We want a pocket toy for the checkout display: a vibrating robotic beetle that you switch on, put on a smooth table and watch scurry off. It needn't steer; wandering is half the fun. It's for children of six and up, and it'll live in pockets and school bags. From above it should look like a shiny dark beetle with feelers and nothing else, so no works on show. Keep it within 60 mm long, 25 wide and 22 high, and under 10 g. It has to run on one LR44 button cell (11.6 mm across, 5.4 thick, 1.5 V), because every corner shop has them. I want 45 minutes from a cell, drawing about 0.05 W.

Kids will lean on it, so plan for 50 N on its back. The cell cover has to take a 50 N pull, open only with a tool, and not shed any loose bits when a parent opens it. The on/off control should take 10 N from a fingertip at the end of its travel. Nothing that spins may be within reach of hair or fingers. It'll be tested to EN 71 and IEC 62115.

We sell it under our own brand and have it made under contract, about 200,000 a year. It'll be around 6 dollars in the shop, so I need it at 1.20 or less at the factory gate, without packaging. The maker is a toy moulder with a hand assembly line. Their tools open and shut straight, with no moving cores, and they can't populate circuit boards. Could you come back with a layout and show me where the money goes?

**Design reasoning**

**What the table, the pocket and the cell ask**

The toy has to throw its own weight off the table many times a second, on 0.05 W. At 8 g it weighs 0.078 N, so the shaking force must be several times that. At 1.5 V the power limit allows about 33 mA. The other loads come from children: 50 N down on the back, 50 N pulling at the cell cover and 10 N on the switch. None of these may pass through soft legs or a motor bearing.

**Fitting the cell and motor into a narrow beetle**

The cell, the switch and the motor are the bulky parts. Laid flat, the cell needs a body 11.6 + 2 × 0.15 + 2 × 1.1 = 14.1 mm wide. On its edge it fits in a body of 9.8 mm. The flat cell would push each row of legs out by 2.15 mm, and a shell that hides them with the same margin would grow from 21.4 to 25.7 mm, over the limit. So the cell stands on edge.

Putting the motor above the standing cell would shorten the toy. The height is then 2.4 under the belly, 11.6 of cell, 6 of motor and at least three 1.1 mm walls, or 23.3 mm against 22. So they go in line: cell behind, switch in the middle, motor in front. That body is 42.5 mm long.

**A shake of four times its weight**

A flat coin motor lying under the shell would push only sideways and unload the feet only by rocking the toy. A cylindrical motor with its shaft across the toy needs 13.5 mm with its weight, in a body of 9.8. With the shaft along the toy it fits, and the force turns through up, down and sideways. The sideways part makes the beetle wander, which the brief allows.

The motor is a bought 6 × 10 mm coreless type with a tungsten-alloy half cylinder crimped on its 0.8 mm shaft. The weight is 0.3 g with its centre 0.7 mm off the axis. At 12,000 rpm it pulls with 0.0003 × 0.0007 × 1257² = 0.33 N, four times the toy's weight. The motor's own plain bushes carry that.

The winding is set by the cell: 12 ohm and 0.75 mN m/A. The estimated running torque of 0.024 mN m takes 32 mA. With about 5 ohm inside the cell, 1.34 V reaches the motor and 0.96 V is left as back EMF, which is 12,000 rpm. At standstill it draws 1.5 / 17 = 88 mA and gives 0.066 mN m, while lifting the weight takes only 0.002. A winding that ran at 60 mA would draw 0.09 W.

A free 8 g body moves only 0.3 × 0.7 / 8 = 0.026 mm each way under this shake. A can loose by a tenth of a millimetre would swallow that, so the motor is bedded in adhesive, 0.05 mm all round, between the two halves of the housing. The halves also close round the weight.

**Legs that grip one way**

The legs lean 20 degrees with their feet trailing. A downward pulse bends them and pushes the body ahead; an upward pulse unloads them and they spring forward. They are TPE, tapering from 1.8 to 1.2 mm.

Twelve separate legs would mean twelve things to pick up and fix, which is too much hand labour for a toy that may cost 1.20 dollars. Instead six grow from one rail, and the same piece serves both sides. Each rail lies in five open stirrups on the chassis. The upper housing closes them into eyes and squeezes the 1.1 mm web to 1.0, so straight-opening tools can make a closed grip.

**Leaning on it without crushing the switch**

The switch sits in the belly, out of sight, and its knob ends 1.5 mm above the table. Two skids beside it end at 1.2 mm. When a child presses the toy down, the legs fold and the skids land first. Their soles total about 11.6 mm², so 50 N gives 4.3 MPa. The switch is a bought slide type with its own end stops, bonded in a pocket.

**A cell door that needs a tool**

A snap cover would open without a tool, so the door has two tongues in front and an M1.6 screw behind, running in a steel nut that outlasts a thread in plastic. The screw is driven once through a 1.3 mm hole in the door. After that its 1.1 mm waist runs free there, and the thread keeps it from dropping out. It draws back 2.7 mm and needs 2.5 to bring its point inside. The door then slides 1.2 mm toward the tail and lifts off. The cell stands 3.6 mm out of the chassis, ready to be pinched by its faces.

A 50 N pull at the door's front edge puts about 22 N on each tongue. If all of it acts at the tip, 1.0 mm from the root, the stress is 22 × 1.0 / (2.3 × 1.7² / 6) = 20 MPa, about half of what ABS bears. That is for a pull in the middle. A front corner lies outside the tongues, so there one tongue can take all 44 N and more, or at least 40 MPa, which leaves nothing for the notch at its root.

**The beetle on top**

The shell is one ABS moulding, and only its cavity is polished. Rigid feelers 1.3 mm thick would snap in a pocket, so both are moulded in TPE on one plug, which sits inside the head. The shell is located by two pegs and bonded on three ribs, so no screw shows.

**Straight tools and a short wire loop**

Shell, both housing halves and door are ABS with walls of about 1.1 mm. At 200,000 a year, hardened moulds pay. The housing splits at the motor's axis, so each half releases straight. The two cell contacts are one stamped part in 0.15 mm spring steel, turned round for the other pole.

There is no board. Three 32 AWG wires join contacts, switch and motor in one loop. They are soldered on a jig, away from the plastic, and lie in slotted ribs clear of the upper housing.

**Putting it together**

The nut drops into the chassis, then the wired set goes down in one move. The leg rails follow along their slant, and the upper housing is bonded on. It shuts in nut, motor, switch and rails at once. Cell, door and screw come from below. The feelers are pushed up into the head, and the shell is bonded on last. After that only the cell and its door come out.

**Check against the brief**

- Size: met, 52.1 × 21.4 × 19.4 mm over feelers and feet, against 60 × 25 × 22.
- Mass: met by estimate, 8 to 9 g against 10. The bought parts make 4.2 g of it; the volumes of the mouldings must still be summed to confirm the rest.
- One LR44 at 0.05 W: to be tested. The cell fits and the sum gives 1.5 × 0.032 = 0.048 W, but the motor maker must still confirm the winding.
- 45 minutes: to be tested. It takes 24 mAh, and a cell at this drain gives less than its label says.
- Scurrying on a smooth table: to be tested.
- Pockets and school bags: to be tested. The feelers bend and the knob lies 0.3 mm inside the skids; if it still gets pushed on, the switch needs a stiffer detent.
- Works hidden from above: met; legs and housing stay under the shell.
- 50 N on the back: to be tested. The skids are lightly stressed, but the bonded ribs need a trial.
- 50 N on the door: to be tested. The tongues hold a pull in the middle but not surely one at a corner, so they must be made thicker. The chassis floor under them and the narrow bars beside the cell are the other weak spots, and their bending must be worked out before moulds are cut.
- Tool needed: met, one screw.
- Nothing loose: not met by the model that follows. Only the lap of the thread over a 1.3 mm hole keeps the screw in the door, and driving it in cuts a thread there by which a parent can turn it out again. Before release it needs a retainer that turning can't defeat and that still lets the screw draw back 2.5 mm, tested on samples.
- Straight-opening tools and no circuit board: met.
- 10 N on the switch: to be tested on samples.
- Spinning parts out of reach: met, closed chamber.
- EN 71 and IEC 62115: to be tested.
- 1.20 dollars: not costed. The shared leg rail, the shared contact, the single polished cavity and the missing board serve it. Before any mould is ordered, a priced list of parts, mouldings, moulds and hand labour must show the buyer where the money goes.

One more hazard stays open. A single leg tears at its root at roughly 8 to 15 N (2.5 mm² at 3 to 6 MPa), and sooner near its thinner foot; a feeler tears at 4 to 8 N. So the pack must warn that the toy is not for children under three, and name small parts as the reason. The buyer must still be asked whether that is enough, or whether legs and feelers need a tougher rubber.

design.py (build123d, millimetres) builds the pieces and their assembly, and ends with product, the parts list, where each made piece names the folder of its shop programs. Its other words: bodies: what moves as one, the first standing still; joins: how the copies of a body hold; joints: a tree, each at 0 in the pose drawn; holds_by: the pair that keeps a setting, or hand, or load; flexible: thin and springy; stops: copies that meet at the end of a range; rolls: how it runs on the floor; cables: drawn only; order: each copy with the way it comes from, and how far; show: about six seconds of the product at work; along: threaded on before the wire is fixed; limbs: a latch, tab or flap that bends as part of its piece; yearly: how many are made in a year; spec: the ratings, loads, sizes and flows of such a product; lead: screwed in along its way; drives: what moves each axis.

FILE: design.py
"""Vibrating toy beetle: a motor with an off-centre weight shakes a shell along on twelve slanted rubber legs."""

import functools
import math

from build123d import *


# Shell. x runs from the tail, z from the rim; outlines are (x, half width).
RIM_HEIGHT = 10.9  # above the floor
SHELL_WALL = 1.1
SINK = 0.5  # the oval sections are centred this far under the rim, which gives them draft
GROOVE_X = 38.4  # between wing case and thorax
WING = [(0, 0.5), (0.5, 2.1), (2, 4.3), (5, 6.7), (9, 8.6), (13, 9.7), (18, 10.5), (23, 10.7), (28, 10.5), (33, 9.5), (GROOVE_X, 7.6), (40, 6.8)]
THORAX = [(38, 6.3), (38.9, 6.8), (40.2, 7), (42, 6.7), (44, 5.9), (46, 4.4), (47.5, 2.2)]
BRIM = [(38.1, 7.1), (39, 7.5), (40.3, 7.7), (43.3, 6.9), (45.3, 5.8), (47.2, 3.9), (48.1, 2)]
WING_ROOM = [(1.1, 0.4), (1.6, 1.7), (3, 3.8), (5.6, 5.8), (9.3, 7.5), (13, 8.6), (18, 9.4), (23, 9.6), (28, 9.4), (33, 8.3), (36, 7.2), (37.8, 5.2)]
THORAX_ROOM = [(36, 5.9), (38.5, 5.6), (41, 5.6), (43.5, 4.9), (45.3, 3.6), (47.2, 1.7)]
WING_TALL, THORAX_TALL, BRIM_TALL = 0.84, 0.9, 0.45  # height of a section over its half width
WING_ROOM_TALL, THORAX_ROOM_TALL = 0.82, 0.88
WING_EDGE_R, BRIM_R, NECK_R = 0.5, 0.6, 0.25
SEAM = [(39.4, 1.1), (33, -1.4), (26.5, -3.3), (19, -4.2), (14, -4.3), (10, -4.1), (6.5, -3.7), (4, -3.1), (0.9, -2.1)]  # edge of the upper wing, (x, y)
SEAM_DEPTH, SEAM_RAMP = 0.3, 2.4
HEAD_X, HEAD_R, HEAD_HALF, HEAD_Z = 47.2, 2.7, 3.6, 2
CHIN_X, CHIN_RISE = 47.9, 1.3
EYE_X, EYE_Y, EYE_R, EYE_PROUD = 48, 1.9, 0.8, 0.25
ANTENNA = [(48.2, 3.25), (49.9, 4.6), (51.4, 6.5)]  # where it leaves the head, middle, centre of the round tip
ANTENNA_D = 1.3
ANTENNA_ROOT, NOTCH_W, WEB_Z = (47.4, 1.9), 1.1, 0.2  # inside the head; the notch pinches the rubber
PLUG_R, PLUG_HALF, PLUG_TOP = 1.4, 2.3, 2.75  # joins the antennae inside the head

# Bought parts.
CELL_D, CELL_H, CELL_CAP_D, CELL_CAP_H = 11.6, 5.4, 8.8, 0.3  # IEC LR44
MOTOR_D, MOTOR_L, SHAFT_D, BUSH_D, BUSH_L = 6, 10, 0.8, 2, 0.3
CAP_D, CAP_L, BORE_L = 5.7, 1, 9  # brush cap, and the shaft's way through the can
WEIGHT_R, WEIGHT_L, WEIGHT_HUB_R, WEIGHT_GAP = 1.9, 3, 0.8, 0.5
SWITCH_L, SWITCH_W, SWITCH_H, SWITCH_SKIN = 7, 3, 3.5, 0.4
KNOB, KNOB_H, THROW = 1.5, 2, 2
PIN_PITCH, PIN_W, PIN_T, PIN_H = 2, 0.5, 0.3, 1.5
SCREW_D, SCREW_L, SCREW_PITCH, SCREW_HEAD_D, SCREW_HEAD_H, SCREW_POINT = 1.6, 6, 0.35, 3.2, 1.3, 0.2  # M1.6
WAIST_D, WAIST_L = 1.1, 3.8  # keeps the screw in the door, and lets it draw back until its point is inside
NUT_AF, NUT_H = 3.2, 1  # ISO 4035 M1.6
WIRE_D = 0.55  # 32 AWG

# Drive unit. x runs from the cell's axis, z from the split of the two housing halves.
UNIT_X, SPLIT_HEIGHT = 14, 9.5  # its place in the toy
WALL, DRAFT, RIB_DRAFT, SHUT_DRAFT, PLAY = 1.1, 1, 0.6, 3, 0.05
FIT, BOND, SLIP = 0.15, 0.05, 0.1  # room beside a bought part, a bond line, and room at a face that locates
LEAD_IN, ROOT_R, COVE_R = 0.3, 0.3, 0.25
HALF, DEPTH, TAIL_X, CORNER_R, BILGE_R = 4.9, 7.1, -11.3, 3, 0.5
FLOOR_Z = WALL - DEPTH
WELL_R, WELL_HALF, POST_Y = 5.95, 3, 2.9  # takes an IEC LR44 cell on its edge
POST_L, POST_TOP, BAR_X = 7.4, 1.5, 5.6  # the posts hold the contacts and locate the upper housing
SWITCH_X = WELL_R + FIT + WALL + SLIP + SWITCH_L / 2
MOTOR_BACK = SWITCH_X + SWITCH_L / 2 + SLIP + WALL + FIT + SLIP
MOTOR_FRONT = MOTOR_BACK + MOTOR_L
CRADLE_R = MOTOR_D / 2 + BOND  # the can is bedded in adhesive, so that it can neither rattle nor turn
CRADLE_X = (MOTOR_BACK + MOTOR_L / 4, MOTOR_FRONT - MOTOR_L / 4)
CHAMBER_R, END_ROOM = 2.5, 0.8  # round the weight
NOSE_X = MOTOR_FRONT + WEIGHT_GAP + WEIGHT_L + END_ROOM + WALL
NOSE_HALF, NOSE_DEPTH, NOSE_R, BOW_X = 3.8, 4.1, 1.6, 16
SKID_H, SKID_L = 1.2, 7  # they stand 0.3 beyond the knob, so that a hand's weight passes it by
POCKET_H, STOP_W, STOP_L, STOP_LAP = 2, 2, 2, 0.7  # round and over the switch
COMB_X = (SWITCH_X - (SWITCH_L - WALL) / 2, MOTOR_BACK - FIT - WALL / 2)
COMB_Y, COMB_SLOT_W, COMB_SLOT_H = (3, 2.4), 0.6, 1  # slots that guide the wires, behind and ahead of the switch's pins
PEG_D, PEG_L, SOCKET_D, SHELL_PEG_X = 1.5, 2.5, 1.7, (9, 18.5)
TUNNEL_HALF, TUNNEL_H, BAY_H, VAULT_R = 4.1, 3.4, 3.8, 0.5  # room for wires and contacts
LIP_W, LIP_X = 4.4, HEAD_X - UNIT_X + 0.5  # shuts the plug of the antennae in the head

# Cell door, in the frame of the drive unit.
DOOR_Z = -2.2  # its rim; with the door off, the cell stands 3.6 out of the chassis and is pinched by its faces
DOOR_GAP, JOINT_R = 0.15, 1.8  # the round corner of the joint is a haunch under the bars beside the well of the chassis
TONGUE_W, TONGUE_T, TONGUE_LAP, SILL_X = 2.3, 1.7, 1.1, 4
DOOR_SLIDE = TONGUE_LAP + SLIP  # toward the tail, to free the tongues
SCREW_X, STERN_RISE, TIP_ROOM = -8.6, 1.4, 0.8
DOOR_HOLE_D, SCREW_WAY_D, NUT_Z = 1.3, 1.9, -1.1
STERN_X = SCREW_X + SCREW_HEAD_D / 2 + 0.2
SEATS = [(SCREW_X, 4.6), *((x, 6.6) for x in SHELL_PEG_X)]  # cross ribs that the shell is bonded on, (x, half width)

# Leg saddles and the stirrups that they sit in, in the frame of the drive unit.
LEGS_A_SIDE, LEG_PITCH, FIRST_LEG_X, LEG_Y = 6, 4.5, -0.5, 6.3
LEG_ROOT_D, LEG_TIP_D, LEG_SLANT, LEG_CURVE_R = 1.8, 1.2, 20, 40
LEG_FLEX, LEG_FOLD = 6, 23  # degrees: the most in running, and pressed down on the skids
RAIL_W, RAIL_H, RAIL_END, WEB_T = 2, 2, 1.3, 1.1
STIRRUP_L, STIRRUP_OUT, EYE_H, EYE_FLARE = 1.7, 8.5, 1, 0.2  # the eye squeezes the web by a tenth
LEG_X = [FIRST_LEG_X + k * LEG_PITCH for k in range(LEGS_A_SIDE)]
STIRRUP_X = [x + LEG_PITCH / 2 for x in LEG_X[:-1]]

# Cell contact. y runs up from its foot, z toward the cell.
STRIP_T, CONTACT_W, CONTACT_H, FOOT_H = 0.15, 5, 5.6, 0.9
LEAF_W, LEAF_GAP, LEAF_ROOT, LEAF_TIP = 2.4, 0.4, 1.1, 0.4
LEAF_ANGLE, KNEE_ANGLE, LEAF_FREE, BEND_R = 15, 39, 8, 0.6  # the cell presses each leaf back by half a millimetre
BARB, BARB_Y, BARB_L = 0.25, 2.2, 1  # bites into the end of its slot
EAR, SOLDER_EYE_D = 0.8, 0.6  # the ears rest on the post
CONTACT_Y, CONTACT_Z = HALF - WALL, DOOR_Z + SLIP  # its back and foot in the chassis
SLOT_W, SLOT_T, SLOT_LIP = 5.2, 0.2, 0.6
EAR_Y = POST_TOP - CONTACT_Z
SOLDER_EYE = ((LEAF_W / 2 + LEAF_GAP + CONTACT_W / 2 + EAR) / 2, CONTACT_H - 0.8)
BEND_RISE = (2 * BEND_R + STRIP_T) * (1 - math.cos(math.radians(LEAF_ANGLE)))
LEAF_L = (CONTACT_Y - CELL_H / 2 - STRIP_T - BEND_RISE) / math.sin(math.radians(LEAF_ANGLE))  # the knee lies on the cell

UP = (Align.CENTER, Align.CENTER, Align.MIN)
DOWN = (Align.CENTER, Align.CENTER, Align.MAX)


def dome(outline, tall, rows=18):
    """A body along x with oval sections: outline gives their half width, tall their height over it."""
    line = Edge.make_spline([Vector(p) for p in outline])
    with BuildPart() as body:
        for p in (line @ (k / rows) for k in range(rows + 1)):
            with BuildSketch(Plane.YZ.offset(p.X)), Locations((0, -SINK)):
                Ellipse(p.Y, tall * p.Y)
        loft()
    return body.part


def head(wall=0):
    """The oval head on its upright neck; with wall, the room inside."""
    with BuildPart() as body:
        with Locations((HEAD_X, 0, HEAD_Z)):
            Sphere(HEAD_R - wall, arc_size1=0, align=UP)
            Cylinder(HEAD_R - wall, HEAD_Z + SINK, align=DOWN)
        scale(by=(1, (HEAD_HALF - wall) / (HEAD_R - wall), 1), about=(0, 0, 0))
    return body.part


def on_top(body, x, y):
    """The point of a body's upper face over (x, y), and the normal there."""
    return max(body.find_intersection_points(Axis((x, y, 0), (0, 0, 1))), key=lambda hit: hit[0].Z)


def seam(wing, rows=20):
    """The wedge by which the right wing dips under the edge of the left one; it runs out at the tail."""
    line = Edge.make_spline([Vector(p) for p in SEAM])
    with BuildPart() as wedge:
        for k in range(rows + 1):
            p, along = line @ (k / rows), line % (k / rows)
            spot, normal = on_top(wing, p.X, p.Y)
            across = along.cross(normal)
            depth = SEAM_DEPTH if k < rows else -PLAY
            with BuildSketch(Plane(spot - normal * depth, x_dir=across, z_dir=across.cross(normal))):
                Polygon((0, 0), (0.5, 1), (-SEAM_RAMP, 1), (-SEAM_RAMP, SEAM_DEPTH), align=None)
        loft()
    return wedge.part


def antenna_path(side):
    """Middle line of an antenna, from its root inside the head."""
    with BuildLine() as path:
        outside = ThreePointArc([(x, side * y, HEAD_Z) for x, y in ANTENNA])
        inside = TangentArc(outside @ 0, (ANTENNA_ROOT[0], side * ANTENNA_ROOT[1], HEAD_Z), tangent=-(outside % 0))
    return Wire([inside.reversed(), outside])


def antenna_notch(side, width=NOTCH_W):
    """The slot by which an antenna leaves the head: round on top, open underneath."""
    path = antenna_path(side)
    with BuildPart() as notch:
        with BuildSketch(Plane(path @ 0, x_dir=(0, 0, -1), z_dir=path % 0)):
            Circle(width / 2)
            Rectangle(HEAD_Z + SINK, width, align=(Align.MIN, Align.CENTER))
        sweep(path=path)
    return notch.part


@functools.cache
def make_antennae():
    """Both antennae and the plug between them in soft rubber, so that a knock bends them; a web fills each notch."""
    with BuildPart() as antennae:
        with BuildSketch(Plane.XY.offset(PLUG_TOP)), Locations((HEAD_X, 0)):
            Ellipse(PLUG_R, PLUG_HALF)
        extrude(amount=SPLIT_HEIGHT + WALL - RIM_HEIGHT - PLUG_TOP)
        chamfer(antennae.edges().group_by(Axis.Z)[-1], LEAD_IN)
        for side in (1, -1):
            path = antenna_path(side)
            with BuildPart():
                add(antenna_notch(side))
                add(head(PLAY), mode=Mode.INTERSECT)
                split(bisect_by=Plane.XY.offset(WEB_Z))
            with BuildSketch(Plane(path @ 0, x_dir=(0, 0, -1), z_dir=path % 0)):
                Circle(ANTENNA_D / 2)
            sweep(path=path)
            with Locations(Plane(path @ 1, x_dir=(0, 0, -1), z_dir=path % 1)):
                Sphere(ANTENNA_D / 2, arc_size1=0, align=UP)
    return antennae.part


@functools.cache
def wing_room():
    return dome(WING_ROOM, WING_ROOM_TALL)


def fore_body():
    """Thorax, brim and head, blended into one another."""
    skull = head()
    with BuildPart() as body:
        add(dome(THORAX, THORAX_TALL))
        add(dome(BRIM, BRIM_TALL))
        split(bisect_by=Plane.XY)
        fillet(body.edges().filter_by_position(Axis.Z, SINK, HEAD_Z).filter_by_position(Axis.X, GROOVE_X + 2, HEAD_X - 2), BRIM_R)
        add(skull.split(Plane.XY))
        fillet(body.edges(Select.NEW).filter_by_position(Axis.Z, PLAY, HEAD_Z + HEAD_R), NECK_R)
        for side in (1, -1):
            spot, normal = on_top(skull, EYE_X, side * EYE_Y)
            with Locations(Plane(spot - normal * (EYE_R - EYE_PROUD), x_dir=-normal, z_dir=normal.cross(Vector(1, 0, 0)))):
                Sphere(EYE_R)
    return body.part


@functools.cache
def make_shell():
    """Wing case, thorax and head in one polished moulding, open underneath."""
    wing = dome(WING, WING_TALL)
    with BuildPart() as shell:
        add(wing)
        split(bisect_by=Plane.YZ.offset(GROOVE_X), keep=Keep.BOTTOM)
        fillet(shell.faces().sort_by(Axis.X)[-1].edges(), WING_EDGE_R)
        add(seam(wing), mode=Mode.SUBTRACT)
        split(bisect_by=Plane.XY)
        add(fore_body())

        # The chin curves up from the rim.
        with BuildSketch(Plane.XZ):
            with BuildLine():
                chin = TangentArc((CHIN_X, 0), (HEAD_X + HEAD_R + 0.2, CHIN_RISE), tangent=(1, 0.2))
                Polyline(chin @ 1, (HEAD_X + 2 * HEAD_R, -SINK), (CHIN_X, -SINK), chin @ 0)
            make_face()
        extrude(amount=2 * HEAD_HALF, both=True, mode=Mode.SUBTRACT)

        add(wing_room(), mode=Mode.SUBTRACT)
        add(dome(THORAX_ROOM, THORAX_ROOM_TALL), mode=Mode.SUBTRACT)
        add(head(SHELL_WALL), mode=Mode.SUBTRACT)
        add([antenna_notch(side) for side in (1, -1)], mode=Mode.SUBTRACT)

        # Two pegs locate it in the sockets of the upper housing.
        for x in SHELL_PEG_X:
            foot = on_top(wing_room(), UNIT_X + x, 0)[0].Z - PEG_L
            with Locations((UNIT_X + x, 0, foot)):
                Cylinder(PEG_D / 2, PEG_L + SHELL_WALL / 2, align=UP)
            fillet(shell.edges(Select.NEW), ROOT_R)
            chamfer(shell.edges().filter_by(GeomType.CIRCLE).filter_by_position(Axis.Z, foot - PLAY, foot + PLAY), LEAD_IN)
    return shell.part


def hull_plan(inset=0):
    """Outline of the drive unit at its split."""
    with BuildSketch() as plan:
        corners = [(TAIL_X, HALF), (MOTOR_FRONT, HALF), (NOSE_X, NOSE_HALF)]
        Polygon([(x, -y) for x, y in corners] + corners[::-1], align=None)
        fillet(plan.vertices().group_by(Axis.X)[0], CORNER_R)
        fillet(plan.vertices().group_by(Axis.X)[-1], NOSE_R)
        if inset:
            offset(amount=-inset, kind=Kind.INTERSECTION)
    return plan.sketch


def keel(rise=0):
    """Side view of the underside, from the raised stern to the bow; rise lifts it parallel to itself."""
    shift = rise * math.tan(math.radians(45 / 2))
    low = rise - DEPTH
    return [(TAIL_X, low + STERN_RISE), (STERN_X + shift, low + STERN_RISE), (STERN_X + STERN_RISE + shift, low), (BOW_X, low), (NOSE_X, rise - NOSE_DEPTH)]


def above_keel(rise=0):
    """All that lies above the keel line."""
    with BuildPart() as room:
        with BuildSketch(Plane.XZ):
            Polygon(keel(rise) + [(NOSE_X, WALL), (TAIL_X, WALL)], align=None)
        extrude(amount=2 * HALF, both=True)
    return room.part


@functools.cache
def hull():
    """The outer body that chassis and cell door share."""
    with BuildPart() as body:
        extrude(hull_plan(), amount=-DEPTH - WALL, taper=DRAFT)
        add(above_keel(), mode=Mode.INTERSECT)
        underside = [face for face in body.faces() if face.normal_at().Z < -0.5]
        creases = body.edges().filter_by(Axis.Y).filter_by_position(Axis.X, TAIL_X + WALL, NOSE_X - WALL)
        fillet([edge for face in underside for edge in face.edges() if edge not in creases], BILGE_R)
    return body.part


def hull_room():
    """The room inside the hull, with a round foot on its walls."""
    with BuildPart() as room:
        extrude(hull_plan(WALL), amount=-DEPTH, taper=DRAFT)
        add(above_keel(WALL), mode=Mode.INTERSECT)
        floor = [face for face in room.faces() if face.normal_at().Z < -0.5]
        creases = room.edges().filter_by(Axis.Y).filter_by_position(Axis.X, TAIL_X + 2 * WALL, NOSE_X - 2 * WALL)
        fillet([edge for face in floor for edge in face.edges() if edge not in creases], COVE_R)
    return room.part


def door_room(gap=0):
    """All that lies under the stern and behind the joint of the door. With gap, the door's own share: its front leans the other way, for draft."""
    lean = (DEPTH + DOOR_Z) * math.tan(math.radians(-RIB_DRAFT if gap else RIB_DRAFT))
    with BuildPart() as room:
        with BuildSketch(Plane.XZ) as profile:
            Polygon((TAIL_X, DOOR_Z), (TAIL_X, -DEPTH), (WELL_R - gap + lean, -DEPTH), (WELL_R - gap, DOOR_Z), align=None)
            fillet(profile.vertices().group_by(Axis.Y)[-1].sort_by(Axis.X)[-1], JOINT_R)
        extrude(amount=HALF, both=True)
    return room.part


def rib(x, y, length, width, top):
    """A rib that stands on the floor of the chassis; its sizes hold at its top."""
    with BuildPart() as wall:
        with BuildSketch(Plane.XY.offset(top)), Locations((x, y)):
            Rectangle(length, width)
        extrude(amount=FLOOR_Z - top, taper=-RIB_DRAFT)
    return wall.part


def skids():
    """The side walls run on down beside the knob; a fingertip passes between them."""
    sole, heel = -DEPTH - SKID_H, WELL_R + LEAD_IN
    with BuildPart() as pair:
        with BuildSketch(Plane.XZ) as profile:
            Polygon((heel, FLOOR_Z), (heel, -DEPTH), (SWITCH_X - SKID_L / 2, sole), (SWITCH_X + SKID_L / 2, sole), (BOW_X, -DEPTH), (BOW_X, FLOOR_Z), align=None)
            fillet(profile.vertices().group_by(Axis.Y)[0], SKID_H)
        extrude(amount=HALF, both=True)
        extrude(hull_plan(), amount=sole - WALL, taper=DRAFT, mode=Mode.INTERSECT)
        Box(2 * BOW_X, 2 * (HALF - WALL), DEPTH + SKID_H, align=DOWN, mode=Mode.SUBTRACT)
    return pair.part


def stirrup_blocks():
    """Five lugs on each side of the chassis, before their eyes are cut."""
    root = HALF - WALL / 2
    with BuildPart() as blocks:
        with BuildSketch(), Locations([(x, side * (root + STIRRUP_OUT) / 2) for x in STIRRUP_X for side in (1, -1)]):
            Rectangle(STIRRUP_L, STIRRUP_OUT - root)
        extrude(amount=DOOR_Z, taper=SHUT_DRAFT)
    return blocks.part


@functools.cache
def make_chassis():
    """Lower housing: stern with the door's nut, cell well, switch pocket, motor cradle, the chamber of the weight and the stirrups of the legs."""
    inside = HALF - WALL / 2
    with BuildPart() as chassis:
        add(hull())
        # Hollow, but for the slab that forms the stern and the bars beside the well.
        with BuildPart(mode=Mode.SUBTRACT):
            add(hull_room())
            with Locations((BAR_X, 0, DOOR_Z)):
                Box(BAR_X - TAIL_X, 2 * HALF, DEPTH, align=(Align.MAX, Align.CENTER, Align.MIN), mode=Mode.SUBTRACT)
        add(door_room(), mode=Mode.SUBTRACT)
        add(skids())

        # Stirrups between the legs; the flange of the upper housing closes each into an eye round the rail.
        with BuildPart():
            add(stirrup_blocks())
            with BuildSketch(Plane.YZ) as eyes:
                with GridLocations(2 * LEG_Y, 0, 2, 1):
                    Polygon((-RAIL_W / 2, -EYE_H), (RAIL_W / 2, -EYE_H), (RAIL_W / 2 + EYE_FLARE, 0), (-RAIL_W / 2 - EYE_FLARE, 0), align=None)
                fillet(eyes.vertices().group_by(Axis.Y)[0], COVE_R)
            extrude(amount=LEG_X[-1], mode=Mode.SUBTRACT)

        # Two posts, and the well between them with a lead-in at its mouth.
        with BuildPart() as posts:
            with BuildSketch():
                Rectangle(POST_L, 2 * HALF)
            extrude(amount=POST_TOP, taper=RIB_DRAFT)
            chamfer(posts.edges().group_by(Axis.Z)[-1], LEAD_IN)
        with BuildSketch(Plane.XY.offset(DOOR_Z)):
            Rectangle(2 * WELL_R, 2 * POST_Y)
        extrude(amount=POST_TOP - DOOR_Z, taper=-RIB_DRAFT, mode=Mode.SUBTRACT)
        with BuildSketch(Plane.XY.offset(DOOR_Z)):
            Rectangle(2 * (WELL_R + LEAD_IN), 2 * (POST_Y + LEAD_IN))
        extrude(amount=2 * LEAD_IN, taper=45, mode=Mode.SUBTRACT)

        # Slots of the cell contacts, open toward the cell for the leaf.
        for side in (1, -1):
            with BuildSketch(Plane.XY.offset(DOOR_Z)):
                with Locations((0, side * (CONTACT_Y - SLOT_T / 2))):
                    Rectangle(SLOT_W, SLOT_T)
                with Locations((0, side * (CONTACT_Y - WALL / 2))):
                    Rectangle(SLOT_W - 2 * SLOT_LIP, WALL)
            extrude(amount=POST_TOP - DOOR_Z, taper=-RIB_DRAFT, mode=Mode.SUBTRACT)

        # Switch pocket: two cheeks, a back stop and two combs with slots for the wires. The front comb also stops the motor.
        with BuildPart() as pocket:
            add(rib(sum(COMB_X) / 2, 0, COMB_X[1] - COMB_X[0], SWITCH_W + 2 * (SLIP + WALL), FLOOR_Z + POCKET_H))
            add(rib(COMB_X[0], 0, WALL, 2 * inside, 0))
            with BuildSketch(Plane.XY.offset(FLOOR_Z)), Locations((SWITCH_X, 0)):
                Rectangle(2 * SWITCH_L, SWITCH_W + 2 * SLIP)
            extrude(amount=-FLOOR_Z, taper=-RIB_DRAFT, mode=Mode.SUBTRACT)
            add(rib(COMB_X[1], 0, WALL, 2 * inside, 0))
            with Locations((COMB_X[1], 0, FLOOR_Z + SWITCH_H)):
                Box(2 * WALL, STOP_W + 2 * LEAD_IN, DEPTH, align=UP, mode=Mode.SUBTRACT)
            with Locations([(x, side * y, 0) for x, y in zip(COMB_X, COMB_Y) for side in (1, -1)]):
                Box(2 * WALL, COMB_SLOT_W, COMB_SLOT_H, align=DOWN, mode=Mode.SUBTRACT)
            chamfer(pocket.edges().filter_by(Axis.X).group_by(Axis.Z)[-1].filter_by_position(Axis.Y, WALL - HALF, HALF - WALL), LEAD_IN)
        add(rib(WELL_R + FIT + WALL / 2, 0, WALL, STOP_W, FLOOR_Z + SWITCH_H))
        with Locations((SWITCH_X, 0, FLOOR_Z)):
            Box(KNOB + THROW + 2 * LEAD_IN, KNOB + 2 * LEAD_IN, WALL, align=DOWN, mode=Mode.SUBTRACT)

        # Two cradle ribs, and the rib that stops the front of the can.
        with BuildPart():
            for x, radius in ((CRADLE_X[0], CRADLE_R), (CRADLE_X[1], CRADLE_R), (MOTOR_FRONT + FIT + WALL / 2, CHAMBER_R)):
                add(rib(x, 0, WALL, 2 * inside, 0))
                with Locations(Plane.YZ.offset(x)):
                    Cylinder(radius, 1.2 * WALL, mode=Mode.SUBTRACT)
            add(above_keel(WALL / 2), mode=Mode.INTERSECT)

        # Pocket of the ISO 4035 nut, snug on its flats, and the way of the door screw with its lead-in.
        with BuildSketch(Plane.XY.offset(NUT_Z)), Locations((SCREW_X, 0)):
            RegularPolygon(NUT_AF / 2, 6, major_radius=False, rotation=90)
        extrude(amount=-NUT_Z, taper=-RIB_DRAFT, mode=Mode.SUBTRACT)
        chamfer(chassis.edges(Select.LAST).group_by(Axis.Z)[-1], LEAD_IN)
        with Locations(Plane((SCREW_X, 0, DOOR_Z), z_dir=(0, 0, -1))):
            CounterSinkHole(SCREW_WAY_D / 2, SCREW_WAY_D / 2 + LEAD_IN, -DOOR_Z, 90)
    return chassis.part


@functools.cache
def make_cell_door():
    """A tub round the lower third of the cell. Its screw draws back into the boss; the door then slides toward the tail and lifts off."""
    front, tip, outer = WELL_R - DOOR_GAP, WELL_R + TONGUE_LAP, HALF - WALL - LEAD_IN
    under, top = FLOOR_Z + PLAY, FLOOR_Z + PLAY + TONGUE_T
    web = FLOOR_Z + STERN_RISE
    with BuildPart() as door:
        add(hull())
        add(hull_room(), mode=Mode.SUBTRACT)

        # A sill ties the side walls together at the front.
        with BuildSketch(Plane.XZ):
            Polygon((DOOR_SLIDE, FLOOR_Z), (WELL_R, FLOOR_Z), (WELL_R, top), (SILL_X, top), align=None)
        extrude(amount=HALF - WALL / 2, both=True)
        add(door_room(DOOR_GAP), mode=Mode.INTERSECT)

        # Two tongues grow from it, with a round root, and hook over the floor of the chassis.
        for side in (1, -1):
            with BuildSketch(Plane.XZ.offset(side * (outer - TONGUE_W / 2))) as tongue:
                Polygon((SILL_X, FLOOR_Z - WALL / 2), (front - PLAY, FLOOR_Z - WALL / 2), (front - PLAY, under), (tip, under), (tip, top), (SILL_X, top), align=None)
                fillet(tongue.vertices().group_by(Axis.X)[1].sort_by(Axis.Y)[-1], ROOT_R)
                chamfer(tongue.vertices().group_by(Axis.X)[-1].sort_by(Axis.Y)[0], LEAD_IN)
            extrude(amount=TONGUE_W / 2, both=True)

        # The sill is hollowed, so that it clears the cell while the door slides.
        with Locations(Plane((DOOR_SLIDE, 0, 0), z_dir=(0, 1, 0))):
            Cylinder(WELL_R, 2 * POST_Y, mode=Mode.SUBTRACT)

        # Boss of the screw: the thread draws back into its bore, and the narrow hole under that keeps it.
        with BuildPart():
            with BuildSketch(Plane.XY.offset(DOOR_Z)), Locations((SCREW_X, 0)):
                Circle(SCREW_WAY_D / 2 + WALL)
                Rectangle(SCREW_X - TAIL_X - WALL / 2, SCREW_WAY_D + 2 * WALL, align=(Align.MAX, Align.CENTER))
            extrude(amount=web - DOOR_Z, taper=-RIB_DRAFT)
            add(hull(), mode=Mode.INTERSECT)
        with BuildSketch(Plane.XY.offset(web)), Locations((SCREW_X, 0)):
            Circle(SCREW_WAY_D / 2)
        extrude(amount=DOOR_Z - web, taper=-RIB_DRAFT, mode=Mode.SUBTRACT)
        with Locations(Plane((SCREW_X, 0, web - WALL), z_dir=(0, 0, -1))):
            CounterSinkHole(DOOR_HOLE_D / 2, SCREW_D / 2, WALL, 90)
    return door.part


def vault(rear, front, half, height, wall):
    """A square room along x with its top edges rounded; with wall, the body round it."""
    with BuildPart() as body:
        with BuildSketch(), Locations(((rear + front) / 2, 0)):
            Rectangle(front - rear + 2 * wall, 2 * (half + wall))
        extrude(amount=height + wall, taper=DRAFT)
        fillet(body.edges().filter_by(Axis.X).group_by(Axis.Z)[-1], VAULT_R + wall)
    return body.part


def hood(wall=0):
    """The vaults of the upper housing; without wall, the room inside them."""
    half, radius, nose = WELL_HALF + wall, WELL_R + wall, NOSE_X - WALL + wall
    crown = half + radius * math.tan(math.radians(DRAFT))
    back, barrel, chamber = MOTOR_BACK - FIT, CRADLE_R + wall, CHAMBER_R + wall
    with BuildPart() as vaults:
        # Bay that fits over the posts and the contacts, and tunnel over the switch and the wires.
        add(vault(-POST_L / 2 - SLIP, POST_L / 2 + SLIP, HALF + SLIP, BAY_H, wall))
        add(vault(0, MOTOR_BACK, TUNNEL_HALF, TUNNEL_H, wall))
        # Drum over the cell.
        with BuildSketch() as drum:
            Polygon((0, -crown), (radius, -half), (radius, half), (0, crown), align=None)
            fillet(drum.vertices().group_by(Axis.X)[-1], VAULT_R + wall)
        revolve(axis=-Axis.Y, revolution_arc=180)
        # Barrel that holds the motor and closes round the weight.
        with BuildSketch() as profile:
            Polygon((back, 0), (nose, 0), (nose, chamber), (MOTOR_FRONT + FIT + wall, chamber), (MOTOR_FRONT + FIT + wall / 2, barrel), (back, barrel), align=None)
            fillet(profile.vertices().group_by(Axis.X)[-1].sort_by(Axis.Y)[-1], VAULT_R + wall)
        revolve(axis=Axis.X, revolution_arc=180)
    return vaults.part


@functools.cache
def make_upper_housing():
    """Bonded on the chassis, it shuts in motor, switch, contacts, nut and leg saddles, and carries the shell."""
    rear, front, edge = LEG_X[0] - RAIL_END, LEG_X[-1] + RAIL_END, LEG_Y + RAIL_W / 2
    wide = edge - HALF
    under_shell = Pos(-UNIT_X, 0, RIM_HEIGHT - SPLIT_HEIGHT - BOND) * wing_room()
    top = under_shell.bounding_box().max.Z + WALL
    with BuildPart() as housing:
        # The flange backs the roots of the legs and lies on the stirrups.
        with BuildSketch():
            add(hull_plan())
            corners = [(rear - wide, HALF), (rear, edge), (STIRRUP_X[0] - STIRRUP_L / 2, STIRRUP_OUT),
                       (STIRRUP_X[-1] + STIRRUP_L / 2, STIRRUP_OUT), (front, edge), (front + wide, HALF)]
            Polygon([(x, -y) for x, y in corners] + corners[::-1], align=None)
            with Locations((LIP_X, 0)):
                RectangleRounded(LIP_X - MOTOR_FRONT, LIP_W, NOSE_R, align=(Align.MAX, Align.CENTER))
        extrude(amount=WALL)
        add(hood(WALL))

        # Cap over the point of the door screw.
        with Locations((SCREW_X, 0, 0)):
            Cylinder(SCREW_WAY_D / 2 + WALL, TIP_ROOM + WALL, align=UP)
            Cylinder(SCREW_WAY_D / 2, TIP_ROOM, align=UP, mode=Mode.SUBTRACT)

        # Three seats and two sockets rise to the inside of the shell.
        with BuildPart():
            with BuildSketch(Plane.XY.offset(top)):
                for x, half in SEATS:
                    with Locations((x, 0)):
                        Rectangle(WALL, 2 * half)
            extrude(amount=WALL - top, taper=-RIB_DRAFT)
            with BuildSketch(Plane.XY.offset(top)), Locations([(x, 0) for x in SHELL_PEG_X]):
                Circle(SOCKET_D / 2 + WALL)
            extrude(amount=TUNNEL_H - top, taper=-RIB_DRAFT)
            add(under_shell, mode=Mode.INTERSECT)
        add(hood(), mode=Mode.SUBTRACT)
        for x in SHELL_PEG_X:
            with BuildSketch(Plane.XY.offset(TUNNEL_H + WALL)), Locations((x, 0)):
                Circle(SOCKET_D / 2)
            extrude(amount=top, taper=-RIB_DRAFT, mode=Mode.SUBTRACT)
            with Locations((x, 0, on_top(under_shell, x, 0)[0].Z)):
                Cone(SOCKET_D / 2 - LEAD_IN, SOCKET_D / 2 + 4 * LEAD_IN, 5 * LEAD_IN, mode=Mode.SUBTRACT)

        # Two stops back the ends of the switch, clear of its pins and of the tallest case; the rear one also stops the cell.
        with BuildSketch(Plane.XY.offset(TUNNEL_H)), Locations((SWITCH_X, 0)), GridLocations(SWITCH_L - 2 * STOP_LAP + STOP_L, 0, 2, 1):
            Rectangle(STOP_L, STOP_W)
        extrude(amount=FLOOR_Z + SWITCH_H + SLIP - TUNNEL_H, taper=RIB_DRAFT)
        chamfer(housing.edges().filter_by(Axis.X).group_by(Axis.Z)[0], LEAD_IN / 2)
    return housing.part


def leg():
    """A tapered, slightly curved leg with a round foot, lying flat; its root is at the origin and its foot trails."""
    drop = SPLIT_HEIGHT - RAIL_H - LEG_TIP_D / 2
    foot = (-drop * math.tan(math.radians(LEG_SLANT)), -drop)
    with BuildPart() as limb:
        with BuildLine() as spine:
            RadiusArc((0, 0), foot, LEG_CURVE_R)
        path = spine.line
        for t in (0, 0.5, 1):
            with BuildSketch(Plane(path @ t, x_dir=(0, 0, -1), z_dir=path % t)):
                Circle((LEG_ROOT_D + t * (LEG_TIP_D - LEG_ROOT_D)) / 2)
        loft()
        with Locations(Plane(path @ 1, x_dir=(0, 0, -1), z_dir=path % 1)):
            Sphere(LEG_TIP_D / 2, arc_size1=0, align=UP)
        extrude(limb.faces().filter_by(GeomType.PLANE).sort_by(Axis.Y)[-1], amount=RAIL_H / 4)
    return limb.part


@functools.cache
def make_leg_saddle():
    """A rail with six legs, the same for both sides; its notches straddle the stirrups. It lies flat as it is moulded: y is up in the toy."""
    with BuildPart() as saddle:
        with BuildSketch() as rail:
            with Locations(((LEG_X[0] + LEG_X[-1]) / 2, -RAIL_H / 2)):
                Rectangle(LEG_X[-1] - LEG_X[0] + 2 * RAIL_END, RAIL_H)
            with Locations([(x, -WEB_T) for x in STIRRUP_X]):
                Rectangle(STIRRUP_L + 2 * SLIP, RAIL_H, align=(Align.CENTER, Align.MAX), mode=Mode.SUBTRACT)
            fillet(rail.vertices(), ROOT_R)
        extrude(amount=RAIL_W / 2, both=True)
        one = leg()
        with Locations([(x, -RAIL_H, 0) for x in LEG_X]):
            add(one)
    return saddle.part


def contact_edge():
    """One outer edge of the contact in the flat, from the foot past the barb to the top of the ear."""
    edge = CONTACT_W / 2
    return [(edge - LEAD_IN, 0), (edge, LEAD_IN), (edge, BARB_Y - BARB_L), (edge + BARB, BARB_Y), (edge, BARB_Y + BARB),
            (edge, EAR_Y), (edge + EAR, EAR_Y), (edge + EAR, CONTACT_H)]


def contact_outline(leaf_end):
    """The contact in the flat: a foot, two barbed prongs with ears that take the wire, and the leaf between them."""
    prong, leaf = LEAF_W / 2 + LEAF_GAP, LEAF_W / 2
    right = contact_edge() + [(prong, CONTACT_H), (prong, FOOT_H), (leaf, FOOT_H), (leaf, leaf_end)]
    return right + [(-x, y) for x, y in right[::-1]]


@functools.cache
def make_cell_contact():
    """The leaf is a ramp for the cell, and its knee presses on the pole; drawn as it sits."""
    middle = BEND_R + STRIP_T / 2
    with BuildPart() as contact:
        with BuildSketch():
            Polygon(contact_outline(LEAF_ROOT), align=None)
            with Locations((0, SOLDER_EYE[1])), GridLocations(2 * SOLDER_EYE[0], 0, 2, 1):
                Circle(SOLDER_EYE_D / 2, mode=Mode.SUBTRACT)
        extrude(amount=STRIP_T)
        with BuildLine(Plane.YZ) as spine:
            root = JernArc((LEAF_ROOT, STRIP_T / 2), (1, 0), middle, LEAF_ANGLE)
            ramp = PolarLine(root @ 1, LEAF_L, LEAF_ANGLE)
            knee = JernArc(ramp @ 1, ramp % 1, middle, -KNEE_ANGLE)
            PolarLine(knee @ 1, LEAF_TIP, LEAF_ANGLE - KNEE_ANGLE)
        with BuildSketch(Plane.XZ.offset(-LEAF_ROOT)):
            Rectangle(LEAF_W, STRIP_T, align=(Align.CENTER, Align.MIN))
        sweep(path=spine.line)
    return contact.part


def make_motor():
    """Can of the pager motor, along z from its back, with the brush cap and the front bush."""
    with BuildPart() as can:
        with Locations((0, 0, CAP_L)):
            Cylinder(MOTOR_D / 2, MOTOR_L - CAP_L, align=UP)
        fillet(can.edges().group_by(Axis.Z)[-1], 0.2)
        Cylinder(CAP_D / 2, CAP_L, align=UP)
        Cylinder(BUSH_D / 2, MOTOR_L + BUSH_L, align=UP)
        with Locations((0, 0, MOTOR_L + BUSH_L)):
            Hole(SHAFT_D / 2 + 0.02, BORE_L)
    return can.part


def make_motor_shaft():
    with BuildPart() as shaft:
        with Locations((0, 0, MOTOR_L + WEIGHT_GAP + WEIGHT_L)):
            Cylinder(SHAFT_D / 2, BORE_L - BUSH_L - PLAY + WEIGHT_GAP + WEIGHT_L, align=DOWN)
    return shaft.part


def make_eccentric_weight():
    """A half cylinder with a hub that is crimped on the shaft."""
    with BuildPart() as weight:
        with BuildSketch():
            Circle(WEIGHT_R)
            split(bisect_by=Plane.YZ)
            Circle(WEIGHT_HUB_R)
            Circle(SHAFT_D / 2, mode=Mode.SUBTRACT)
        extrude(amount=WEIGHT_L)
    return weight.part


def make_switch():
    """Case of the slide switch with its three pins; the knob leaves at z = 0."""
    with BuildPart() as case:
        Box(SWITCH_L, SWITCH_W, SWITCH_H, align=UP)
        with Locations((0, 0, SWITCH_SKIN)):
            Box(SWITCH_L - 2 * SWITCH_SKIN, SWITCH_W - 2 * SWITCH_SKIN, SWITCH_H / 2, align=UP, mode=Mode.SUBTRACT)
        Box(KNOB + THROW, KNOB + 2 * PLAY, SWITCH_SKIN, align=UP, mode=Mode.SUBTRACT)
        with Locations((0, 0, SWITCH_H)), GridLocations(PIN_PITCH, 0, 3, 1):
            Box(PIN_W, PIN_T, PIN_H, align=UP)
    return case.part


def make_switch_slider():
    with BuildPart() as slider:
        with Locations((0, 0, SWITCH_SKIN + PLAY)):
            Box(SWITCH_L - 2 * SWITCH_SKIN - THROW, SWITCH_W - 2 * (SWITCH_SKIN + PLAY), SWITCH_H / 2 - 2 * PLAY, align=UP)
            Box(KNOB, KNOB, SWITCH_SKIN + PLAY + KNOB_H, align=DOWN)
        chamfer(slider.edges().group_by(Axis.Z)[0], 0.15)
    return slider.part


def make_cell():
    """LR44 about its middle; the minus cap points to +z."""
    with BuildPart() as cell:
        with Locations((0, 0, -CELL_H / 2)):
            Cylinder(CELL_D / 2, CELL_H - CELL_CAP_H, align=UP)
            fillet(cell.edges().filter_by(GeomType.CIRCLE), 0.4)
            Cylinder(CELL_CAP_D / 2, CELL_H, align=UP)
        fillet(cell.edges().group_by(Axis.Z)[-1], 0.2)
    return cell.part


def make_door_screw():
    """Captive pan-head screw with a cross recess."""
    with BuildPart() as screw:
        Cylinder(SCREW_HEAD_D / 2, SCREW_HEAD_H, align=UP)
        fillet(screw.edges().group_by(Axis.Z)[-1], SCREW_HEAD_H / 2)
        Cylinder(WAIST_D / 2, WAIST_L, align=DOWN)
        with Locations((0, 0, -WAIST_L)):
            Cylinder(SCREW_D / 2, SCREW_L - WAIST_L, align=DOWN)
        chamfer(screw.edges().group_by(Axis.Z)[0], SCREW_POINT)
        for plane in (Plane.XZ, Plane.YZ):
            with BuildSketch(plane), Locations((0, SCREW_HEAD_H)):
                Trapezoid(SCREW_D, 0.7 * SCREW_HEAD_H, 60, align=(Align.CENTER, Align.MIN), rotation=180)
            extrude(amount=0.2, both=True, mode=Mode.SUBTRACT)
    return screw.part


def make_door_nut():
    """Thin nut, shut in between the housing halves."""
    with BuildPart() as nut:
        with BuildSketch():
            RegularPolygon(NUT_AF / 2, 6, major_radius=False)
            Circle(SCREW_D / 2, mode=Mode.SUBTRACT)
        extrude(amount=NUT_H)
    return nut.part

UNIT = Pos(UNIT_X, 0, SPLIT_HEIGHT)
MOTOR = UNIT * Pos(MOTOR_BACK, 0, 0) * Rot(0, 90, 0)
SWITCH = UNIT * Pos(SWITCH_X, 0, FLOOR_Z)
SHELL = Pos(0, 0, RIM_HEIGHT)
CONTACT = Pos(0, CONTACT_Y, CONTACT_Z) * Rot(90, 0, 0)

if __name__ == "__main__":
    assembly = Compound(children=[
        UNIT * make_chassis(),  # Chassis-1
        UNIT * make_upper_housing(),  # Upper housing-1
        *[UNIT * Pos(0, side * LEG_Y, 0) * Rot(90, 0, 0) * make_leg_saddle() for side in (1, -1)],  # Leg saddle
        UNIT * make_cell_door(),  # Cell door-1
        SHELL * make_shell(),  # Shell-1
        SHELL * make_antennae(),  # Antennae-1
        *[UNIT * Rot(0, 0, turn) * CONTACT * make_cell_contact() for turn in (0, 180)],  # Cell contact
        UNIT * Rot(90, 0, 0) * make_cell(),  # Cell-1
        MOTOR * make_motor(),  # Motor-1
        MOTOR * make_motor_shaft(),  # Motor shaft-1
        MOTOR * Pos(0, 0, MOTOR_L + WEIGHT_GAP) * make_eccentric_weight(),  # Eccentric weight-1
        SWITCH * make_switch(),  # Switch-1
        SWITCH * Pos(-THROW / 2, 0, 0) * make_switch_slider(),  # Switch slider-1
        UNIT * Pos(SCREW_X, 0, STERN_RISE - DEPTH) * Rot(180, 0, 0) * make_door_screw(),  # Door screw-1
        UNIT * Pos(SCREW_X, 0, NUT_Z) * Rot(0, 0, 90) * make_door_nut(),  # Door nut-1
    ])


def at(x, y, z):
    """A point of the drive unit in the frame of the toy."""
    return [UNIT_X + x, y, SPLIT_HEIGHT + z]


MOTOR_NAME = "coreless vibration motor 6 x 10 for one button cell, 1.5 V 32 mA, 12 ohm, 12000 rpm"
SWITCH_NAME = "subminiature slide switch 7 x 3 x 3.5, SPDT with detent, 0.3 A 30 V"
LEAD_Z = COMB_SLOT_W / 2 - COMB_SLOT_H  # the leads leave the motor straight into the front comb
TAB = (SOLDER_EYE[0], CONTACT_Y - STRIP_T - WIRE_D / 2, CONTACT_Z + SOLDER_EYE[1])  # solder joint in the front ear of a contact
PIN_Y, PIN_Z = (PIN_T + WIRE_D) / 2, FLOOR_Z + SWITCH_H + PIN_H - WIRE_D / 2
LEGS = [(f"{name} leg {k + 1}", saddle, x, side * LEG_Y)
        for name, saddle, side in (("left", "Leg saddle-1", 1), ("right", "Leg saddle-2", -1)) for k, x in enumerate(LEG_X[::-1])]
LEG_FRONT = LEG_ROOT_D / 2 + 0.2
STROKES = 15
STEP = round((SPLIT_HEIGHT - RAIL_H) * math.radians(LEG_FLEX), 1)  # advance at a full stroke of the legs

product = {
    "name": "Vibrating robotic beetle toy",
    "yearly": 200000,
    "pieces": {
        "Shell": {"folder": "shell", "material": "ABS", "finish": "#2b221d glossy plastic"},
        "Antennae": {"folder": "antennae", "material": "TPE", "finish": "#2b221d plastic"},  # pinched in the notches, and shut in the head by the lip of the upper housing
        "Upper housing": {"folder": "upper_housing", "material": "ABS", "finish": "black plastic"},
        "Chassis": {"folder": "chassis", "material": "ABS", "finish": "black plastic"},
        "Cell door": {"folder": "cell_door", "material": "ABS", "finish": "black plastic"},
        "Leg saddle": {"folder": "leg_saddle", "material": "TPE", "finish": "black rubber"},  # styrenic, 65 Shore A; shut in five eyes between chassis and upper housing
        "Cell contact": {"folder": "cell_contact", "material": "spring steel", "finish": "nickel", "flexible": True},
        "Cell": {"bought": "LR44 alkaline button cell 1.5 V", "material": "steel", "finish": "nickel", "grams": 2},
        "Motor": {"bought": MOTOR_NAME, "material": "steel", "finish": "nickel", "grams": 1.45},
        "Motor shaft": {"bought": MOTOR_NAME, "material": "steel", "finish": "steel", "grams": 0.05},
        "Eccentric weight": {"bought": "tungsten-alloy eccentric weight R1.9 x 3, supplied crimped on the shaft", "material": "tungsten alloy", "finish": "steel", "grams": 0.3},
        "Switch": {"bought": SWITCH_NAME, "material": "steel", "finish": "nickel", "grams": 0.25},
        "Switch slider": {"bought": SWITCH_NAME, "material": "acetal (POM)", "finish": "black plastic", "grams": 0.03},
        "Door screw": {"bought": "captive pan-head screw M1.6 x 6 with a waist, cross recess", "material": "steel", "finish": "nickel", "grams": 0.12,
                       "threads": [{"male": True, "d": SCREW_D, "pitch": SCREW_PITCH, "from": [0, 0, -WAIST_L], "to": [0, 0, -SCREW_L]}]},
        "Door nut": {"bought": "ISO4035 M1.6"},  # a steel thread, since the door is opened at every change of the cell
    },
    "bodies": {"body": ["Chassis-1"], "rotor": ["Motor shaft-1", "Eccentric weight-1"], "slider": ["Switch slider-1"]},
    "joins": [
        ["Cell contact-1", "Chassis-1", "press"],
        ["Cell contact-2", "Chassis-1", "press"],
        ["Motor-1", "Chassis-1", "glue"],
        ["Motor-1", "Upper housing-1", "glue"],
        ["Switch-1", "Chassis-1", "glue"],
        ["Eccentric weight-1", "Motor shaft-1", "crimp"],
        ["Upper housing-1", "Chassis-1", "glue"],
        ["Shell-1", "Upper housing-1", "glue"],
    ],
    "joints": [
        {"name": "motor", "type": "hinge", "on": "body", "moves": "rotor", "at": at(MOTOR_FRONT, 0, 0), "axis": [1, 0, 0]},
        {"name": "switch", "type": "slide", "on": "body", "moves": "slider", "at": at(SWITCH_X - THROW / 2, 0, FLOOR_Z), "axis": [1, 0, 0],
         "range": [0, THROW], "holds_by": ["Switch slider-1", "Switch-1"]},
    ],
    "stops": [{"joint": "switch", "at": end, "between": ["Switch slider-1", "Switch-1"]} for end in (0, THROW)],
    "drives": [{"joint": "motor", "by": ["Motor-1", "Motor shaft-1"], "rated": 0.000024, "peak": 0.00003, "speed": 72000, "brake": False}],
    "rolls": {"along": [1, 0, 0], "wheels": []},  # it has no wheels: it hops along on its legs and wanders
    "limbs": [{"name": name, "of": saddle, "box": [[x + LEG_FRONT - LEG_PITCH, -SPLIT_HEIGHT - 1, -LEG_FRONT], [x + LEG_FRONT, -RAIL_H - 0.3, LEG_FRONT]],
               "at": at(x, y, -RAIL_H - 0.3), "axis": [0, 1, 0], "range": [0, LEG_FOLD]} for name, saddle, x, y in LEGS],
    # One rail: the LR44 cell, 1.5 V behind about 5 ohm of its own, through 32 AWG wire. The motor is wound for it, 12 ohm and 0.75 mN m/A.
    # Running: 0.024 mN m takes 32 mA, which leaves 1.34 V at the motor and 0.96 V of back EMF, or 12000 rpm. Starting: 88 mA.
    # A tired cell (1.25 V, 9 ohm) still gives about 9700 rpm at 23 mA; three quarters of an hour take 24 mAh at most.
    # Cell plus, left contact, link, middle pin of the switch, front pin, red lead, motor, blue lead, right contact, cell minus.
    # The switch is the motor's only driver and its stop; there is no board, sensor or brake.
    # The four joints are soldered on a jig, away from all plastic; the wires lie in the combs, with a dab of adhesive against the shaking.
    "cables": [
        {"d": WIRE_D, "finish": "red plastic", "through": [
            ["body", at(*TAB), [1, 0, 0]],
            ["body", at(COMB_X[0], COMB_Y[0], LEAD_Z / 2), [1, 0, -0.3]],
            ["body", at(SWITCH_X, PIN_Y, PIN_Z), [0, -0.9, -0.4]]]},
        {"d": WIRE_D, "finish": "red plastic", "through": [
            ["body", at(MOTOR_BACK, COMB_Y[1], LEAD_Z), [-1, 0, 0]],
            ["body", at(COMB_X[1] - WALL / 2, COMB_Y[1], LEAD_Z), [-1, 0, 0]],
            ["body", at(SWITCH_X + PIN_PITCH, PIN_Y, PIN_Z), [0, -0.9, -0.4]]]},
        {"d": WIRE_D, "finish": "blue plastic", "through": [
            ["body", at(MOTOR_BACK, -COMB_Y[1], LEAD_Z), [-1, 0, 0]],
            ["body", at(COMB_X[1] - WALL / 2, -COMB_Y[1], LEAD_Z), [-1, 0, 0]],
            ["body", at(COMB_X[0], -COMB_Y[0], LEAD_Z / 2), [-1, 0, 0.3]],
            ["body", at(TAB[0], -TAB[1], TAB[2]), [-1, 0, 0]]]},
    ],
    "order": [
        {"put": ["Chassis-1"]},
        {"put": ["Door nut-1"], "from": [0, 0, 1], "travel": 5},
        {"group": "vibration motor", "steps": [  # the motor's maker does these two steps
            {"put": ["Motor-1", "Motor shaft-1"]},
            {"put": ["Eccentric weight-1"], "from": [1, 0, 0], "travel": 6}]},
        {"put": ["Cell contact-1", "Cell contact-2", "Switch-1", "Switch slider-1", "@vibration motor"], "from": [0, 0, 1], "travel": 12},  # wired together, straight from the jig
        {"put": ["Leg saddle-1", "Leg saddle-2"], "path": [[0, 0, EYE_H], [3, 0, SPLIT_HEIGHT]]},  # down along the slant of the legs
        {"put": ["Upper housing-1"], "from": [0, 0, 1], "travel": 12},
        {"put": ["Cell-1"], "from": [0, 0, -1], "travel": 18},
        {"put": ["Cell door-1"], "path": [[-DOOR_SLIDE, 0, 0], [0, 0, -10]]},
        {"put": ["Door screw-1"], "from": [0, 0, -1], "travel": 10, "lead": SCREW_PITCH, "at": at(SCREW_X, 0, 0)},
        {"group": "beetle", "steps": [
            {"put": ["Shell-1"]},
            {"put": ["Antennae-1"], "from": [0, 0, -1], "travel": 8}]},
        {"put": ["@beetle"], "from": [0, 0, 1], "travel": 12},
    ],
    "show": [{"move": {"switch": THROW}, "seconds": 0.5}]
    + [{"move": {"motor": 180 * k, "roll": STEP * (k // 2), **{name: LEG_FLEX * (1 - k % 2) for name, *_ in LEGS}}, "seconds": 0.17, "steady": True} for k in range(1, 2 * STROKES)]
    + [{"move": {"motor": 360 * STROKES, "switch": 0}, "seconds": 0.5}],
    "spec": {"grams": 8, "volts": 1.5, "watts": 0.05, "run_hours": 0.75,
             "loads": [{"joint": "switch", "newtons": 10},  # a fingertip against the stop
                       {"on": "Cell door-1", "newtons": 50, "way": [0, 0, -1], "at": at(WELL_R - WALL, 0, -DEPTH)},  # the pull that a toy's cell door must bear
                       {"on": "Shell-1", "newtons": 50, "way": [0, 0, -1], "at": [UNIT_X + SHELL_PEG_X[0], 0, RIM_HEIGHT + WING_TALL * max(y for _, y in WING) - SINK]}]},  # a child's hand
}
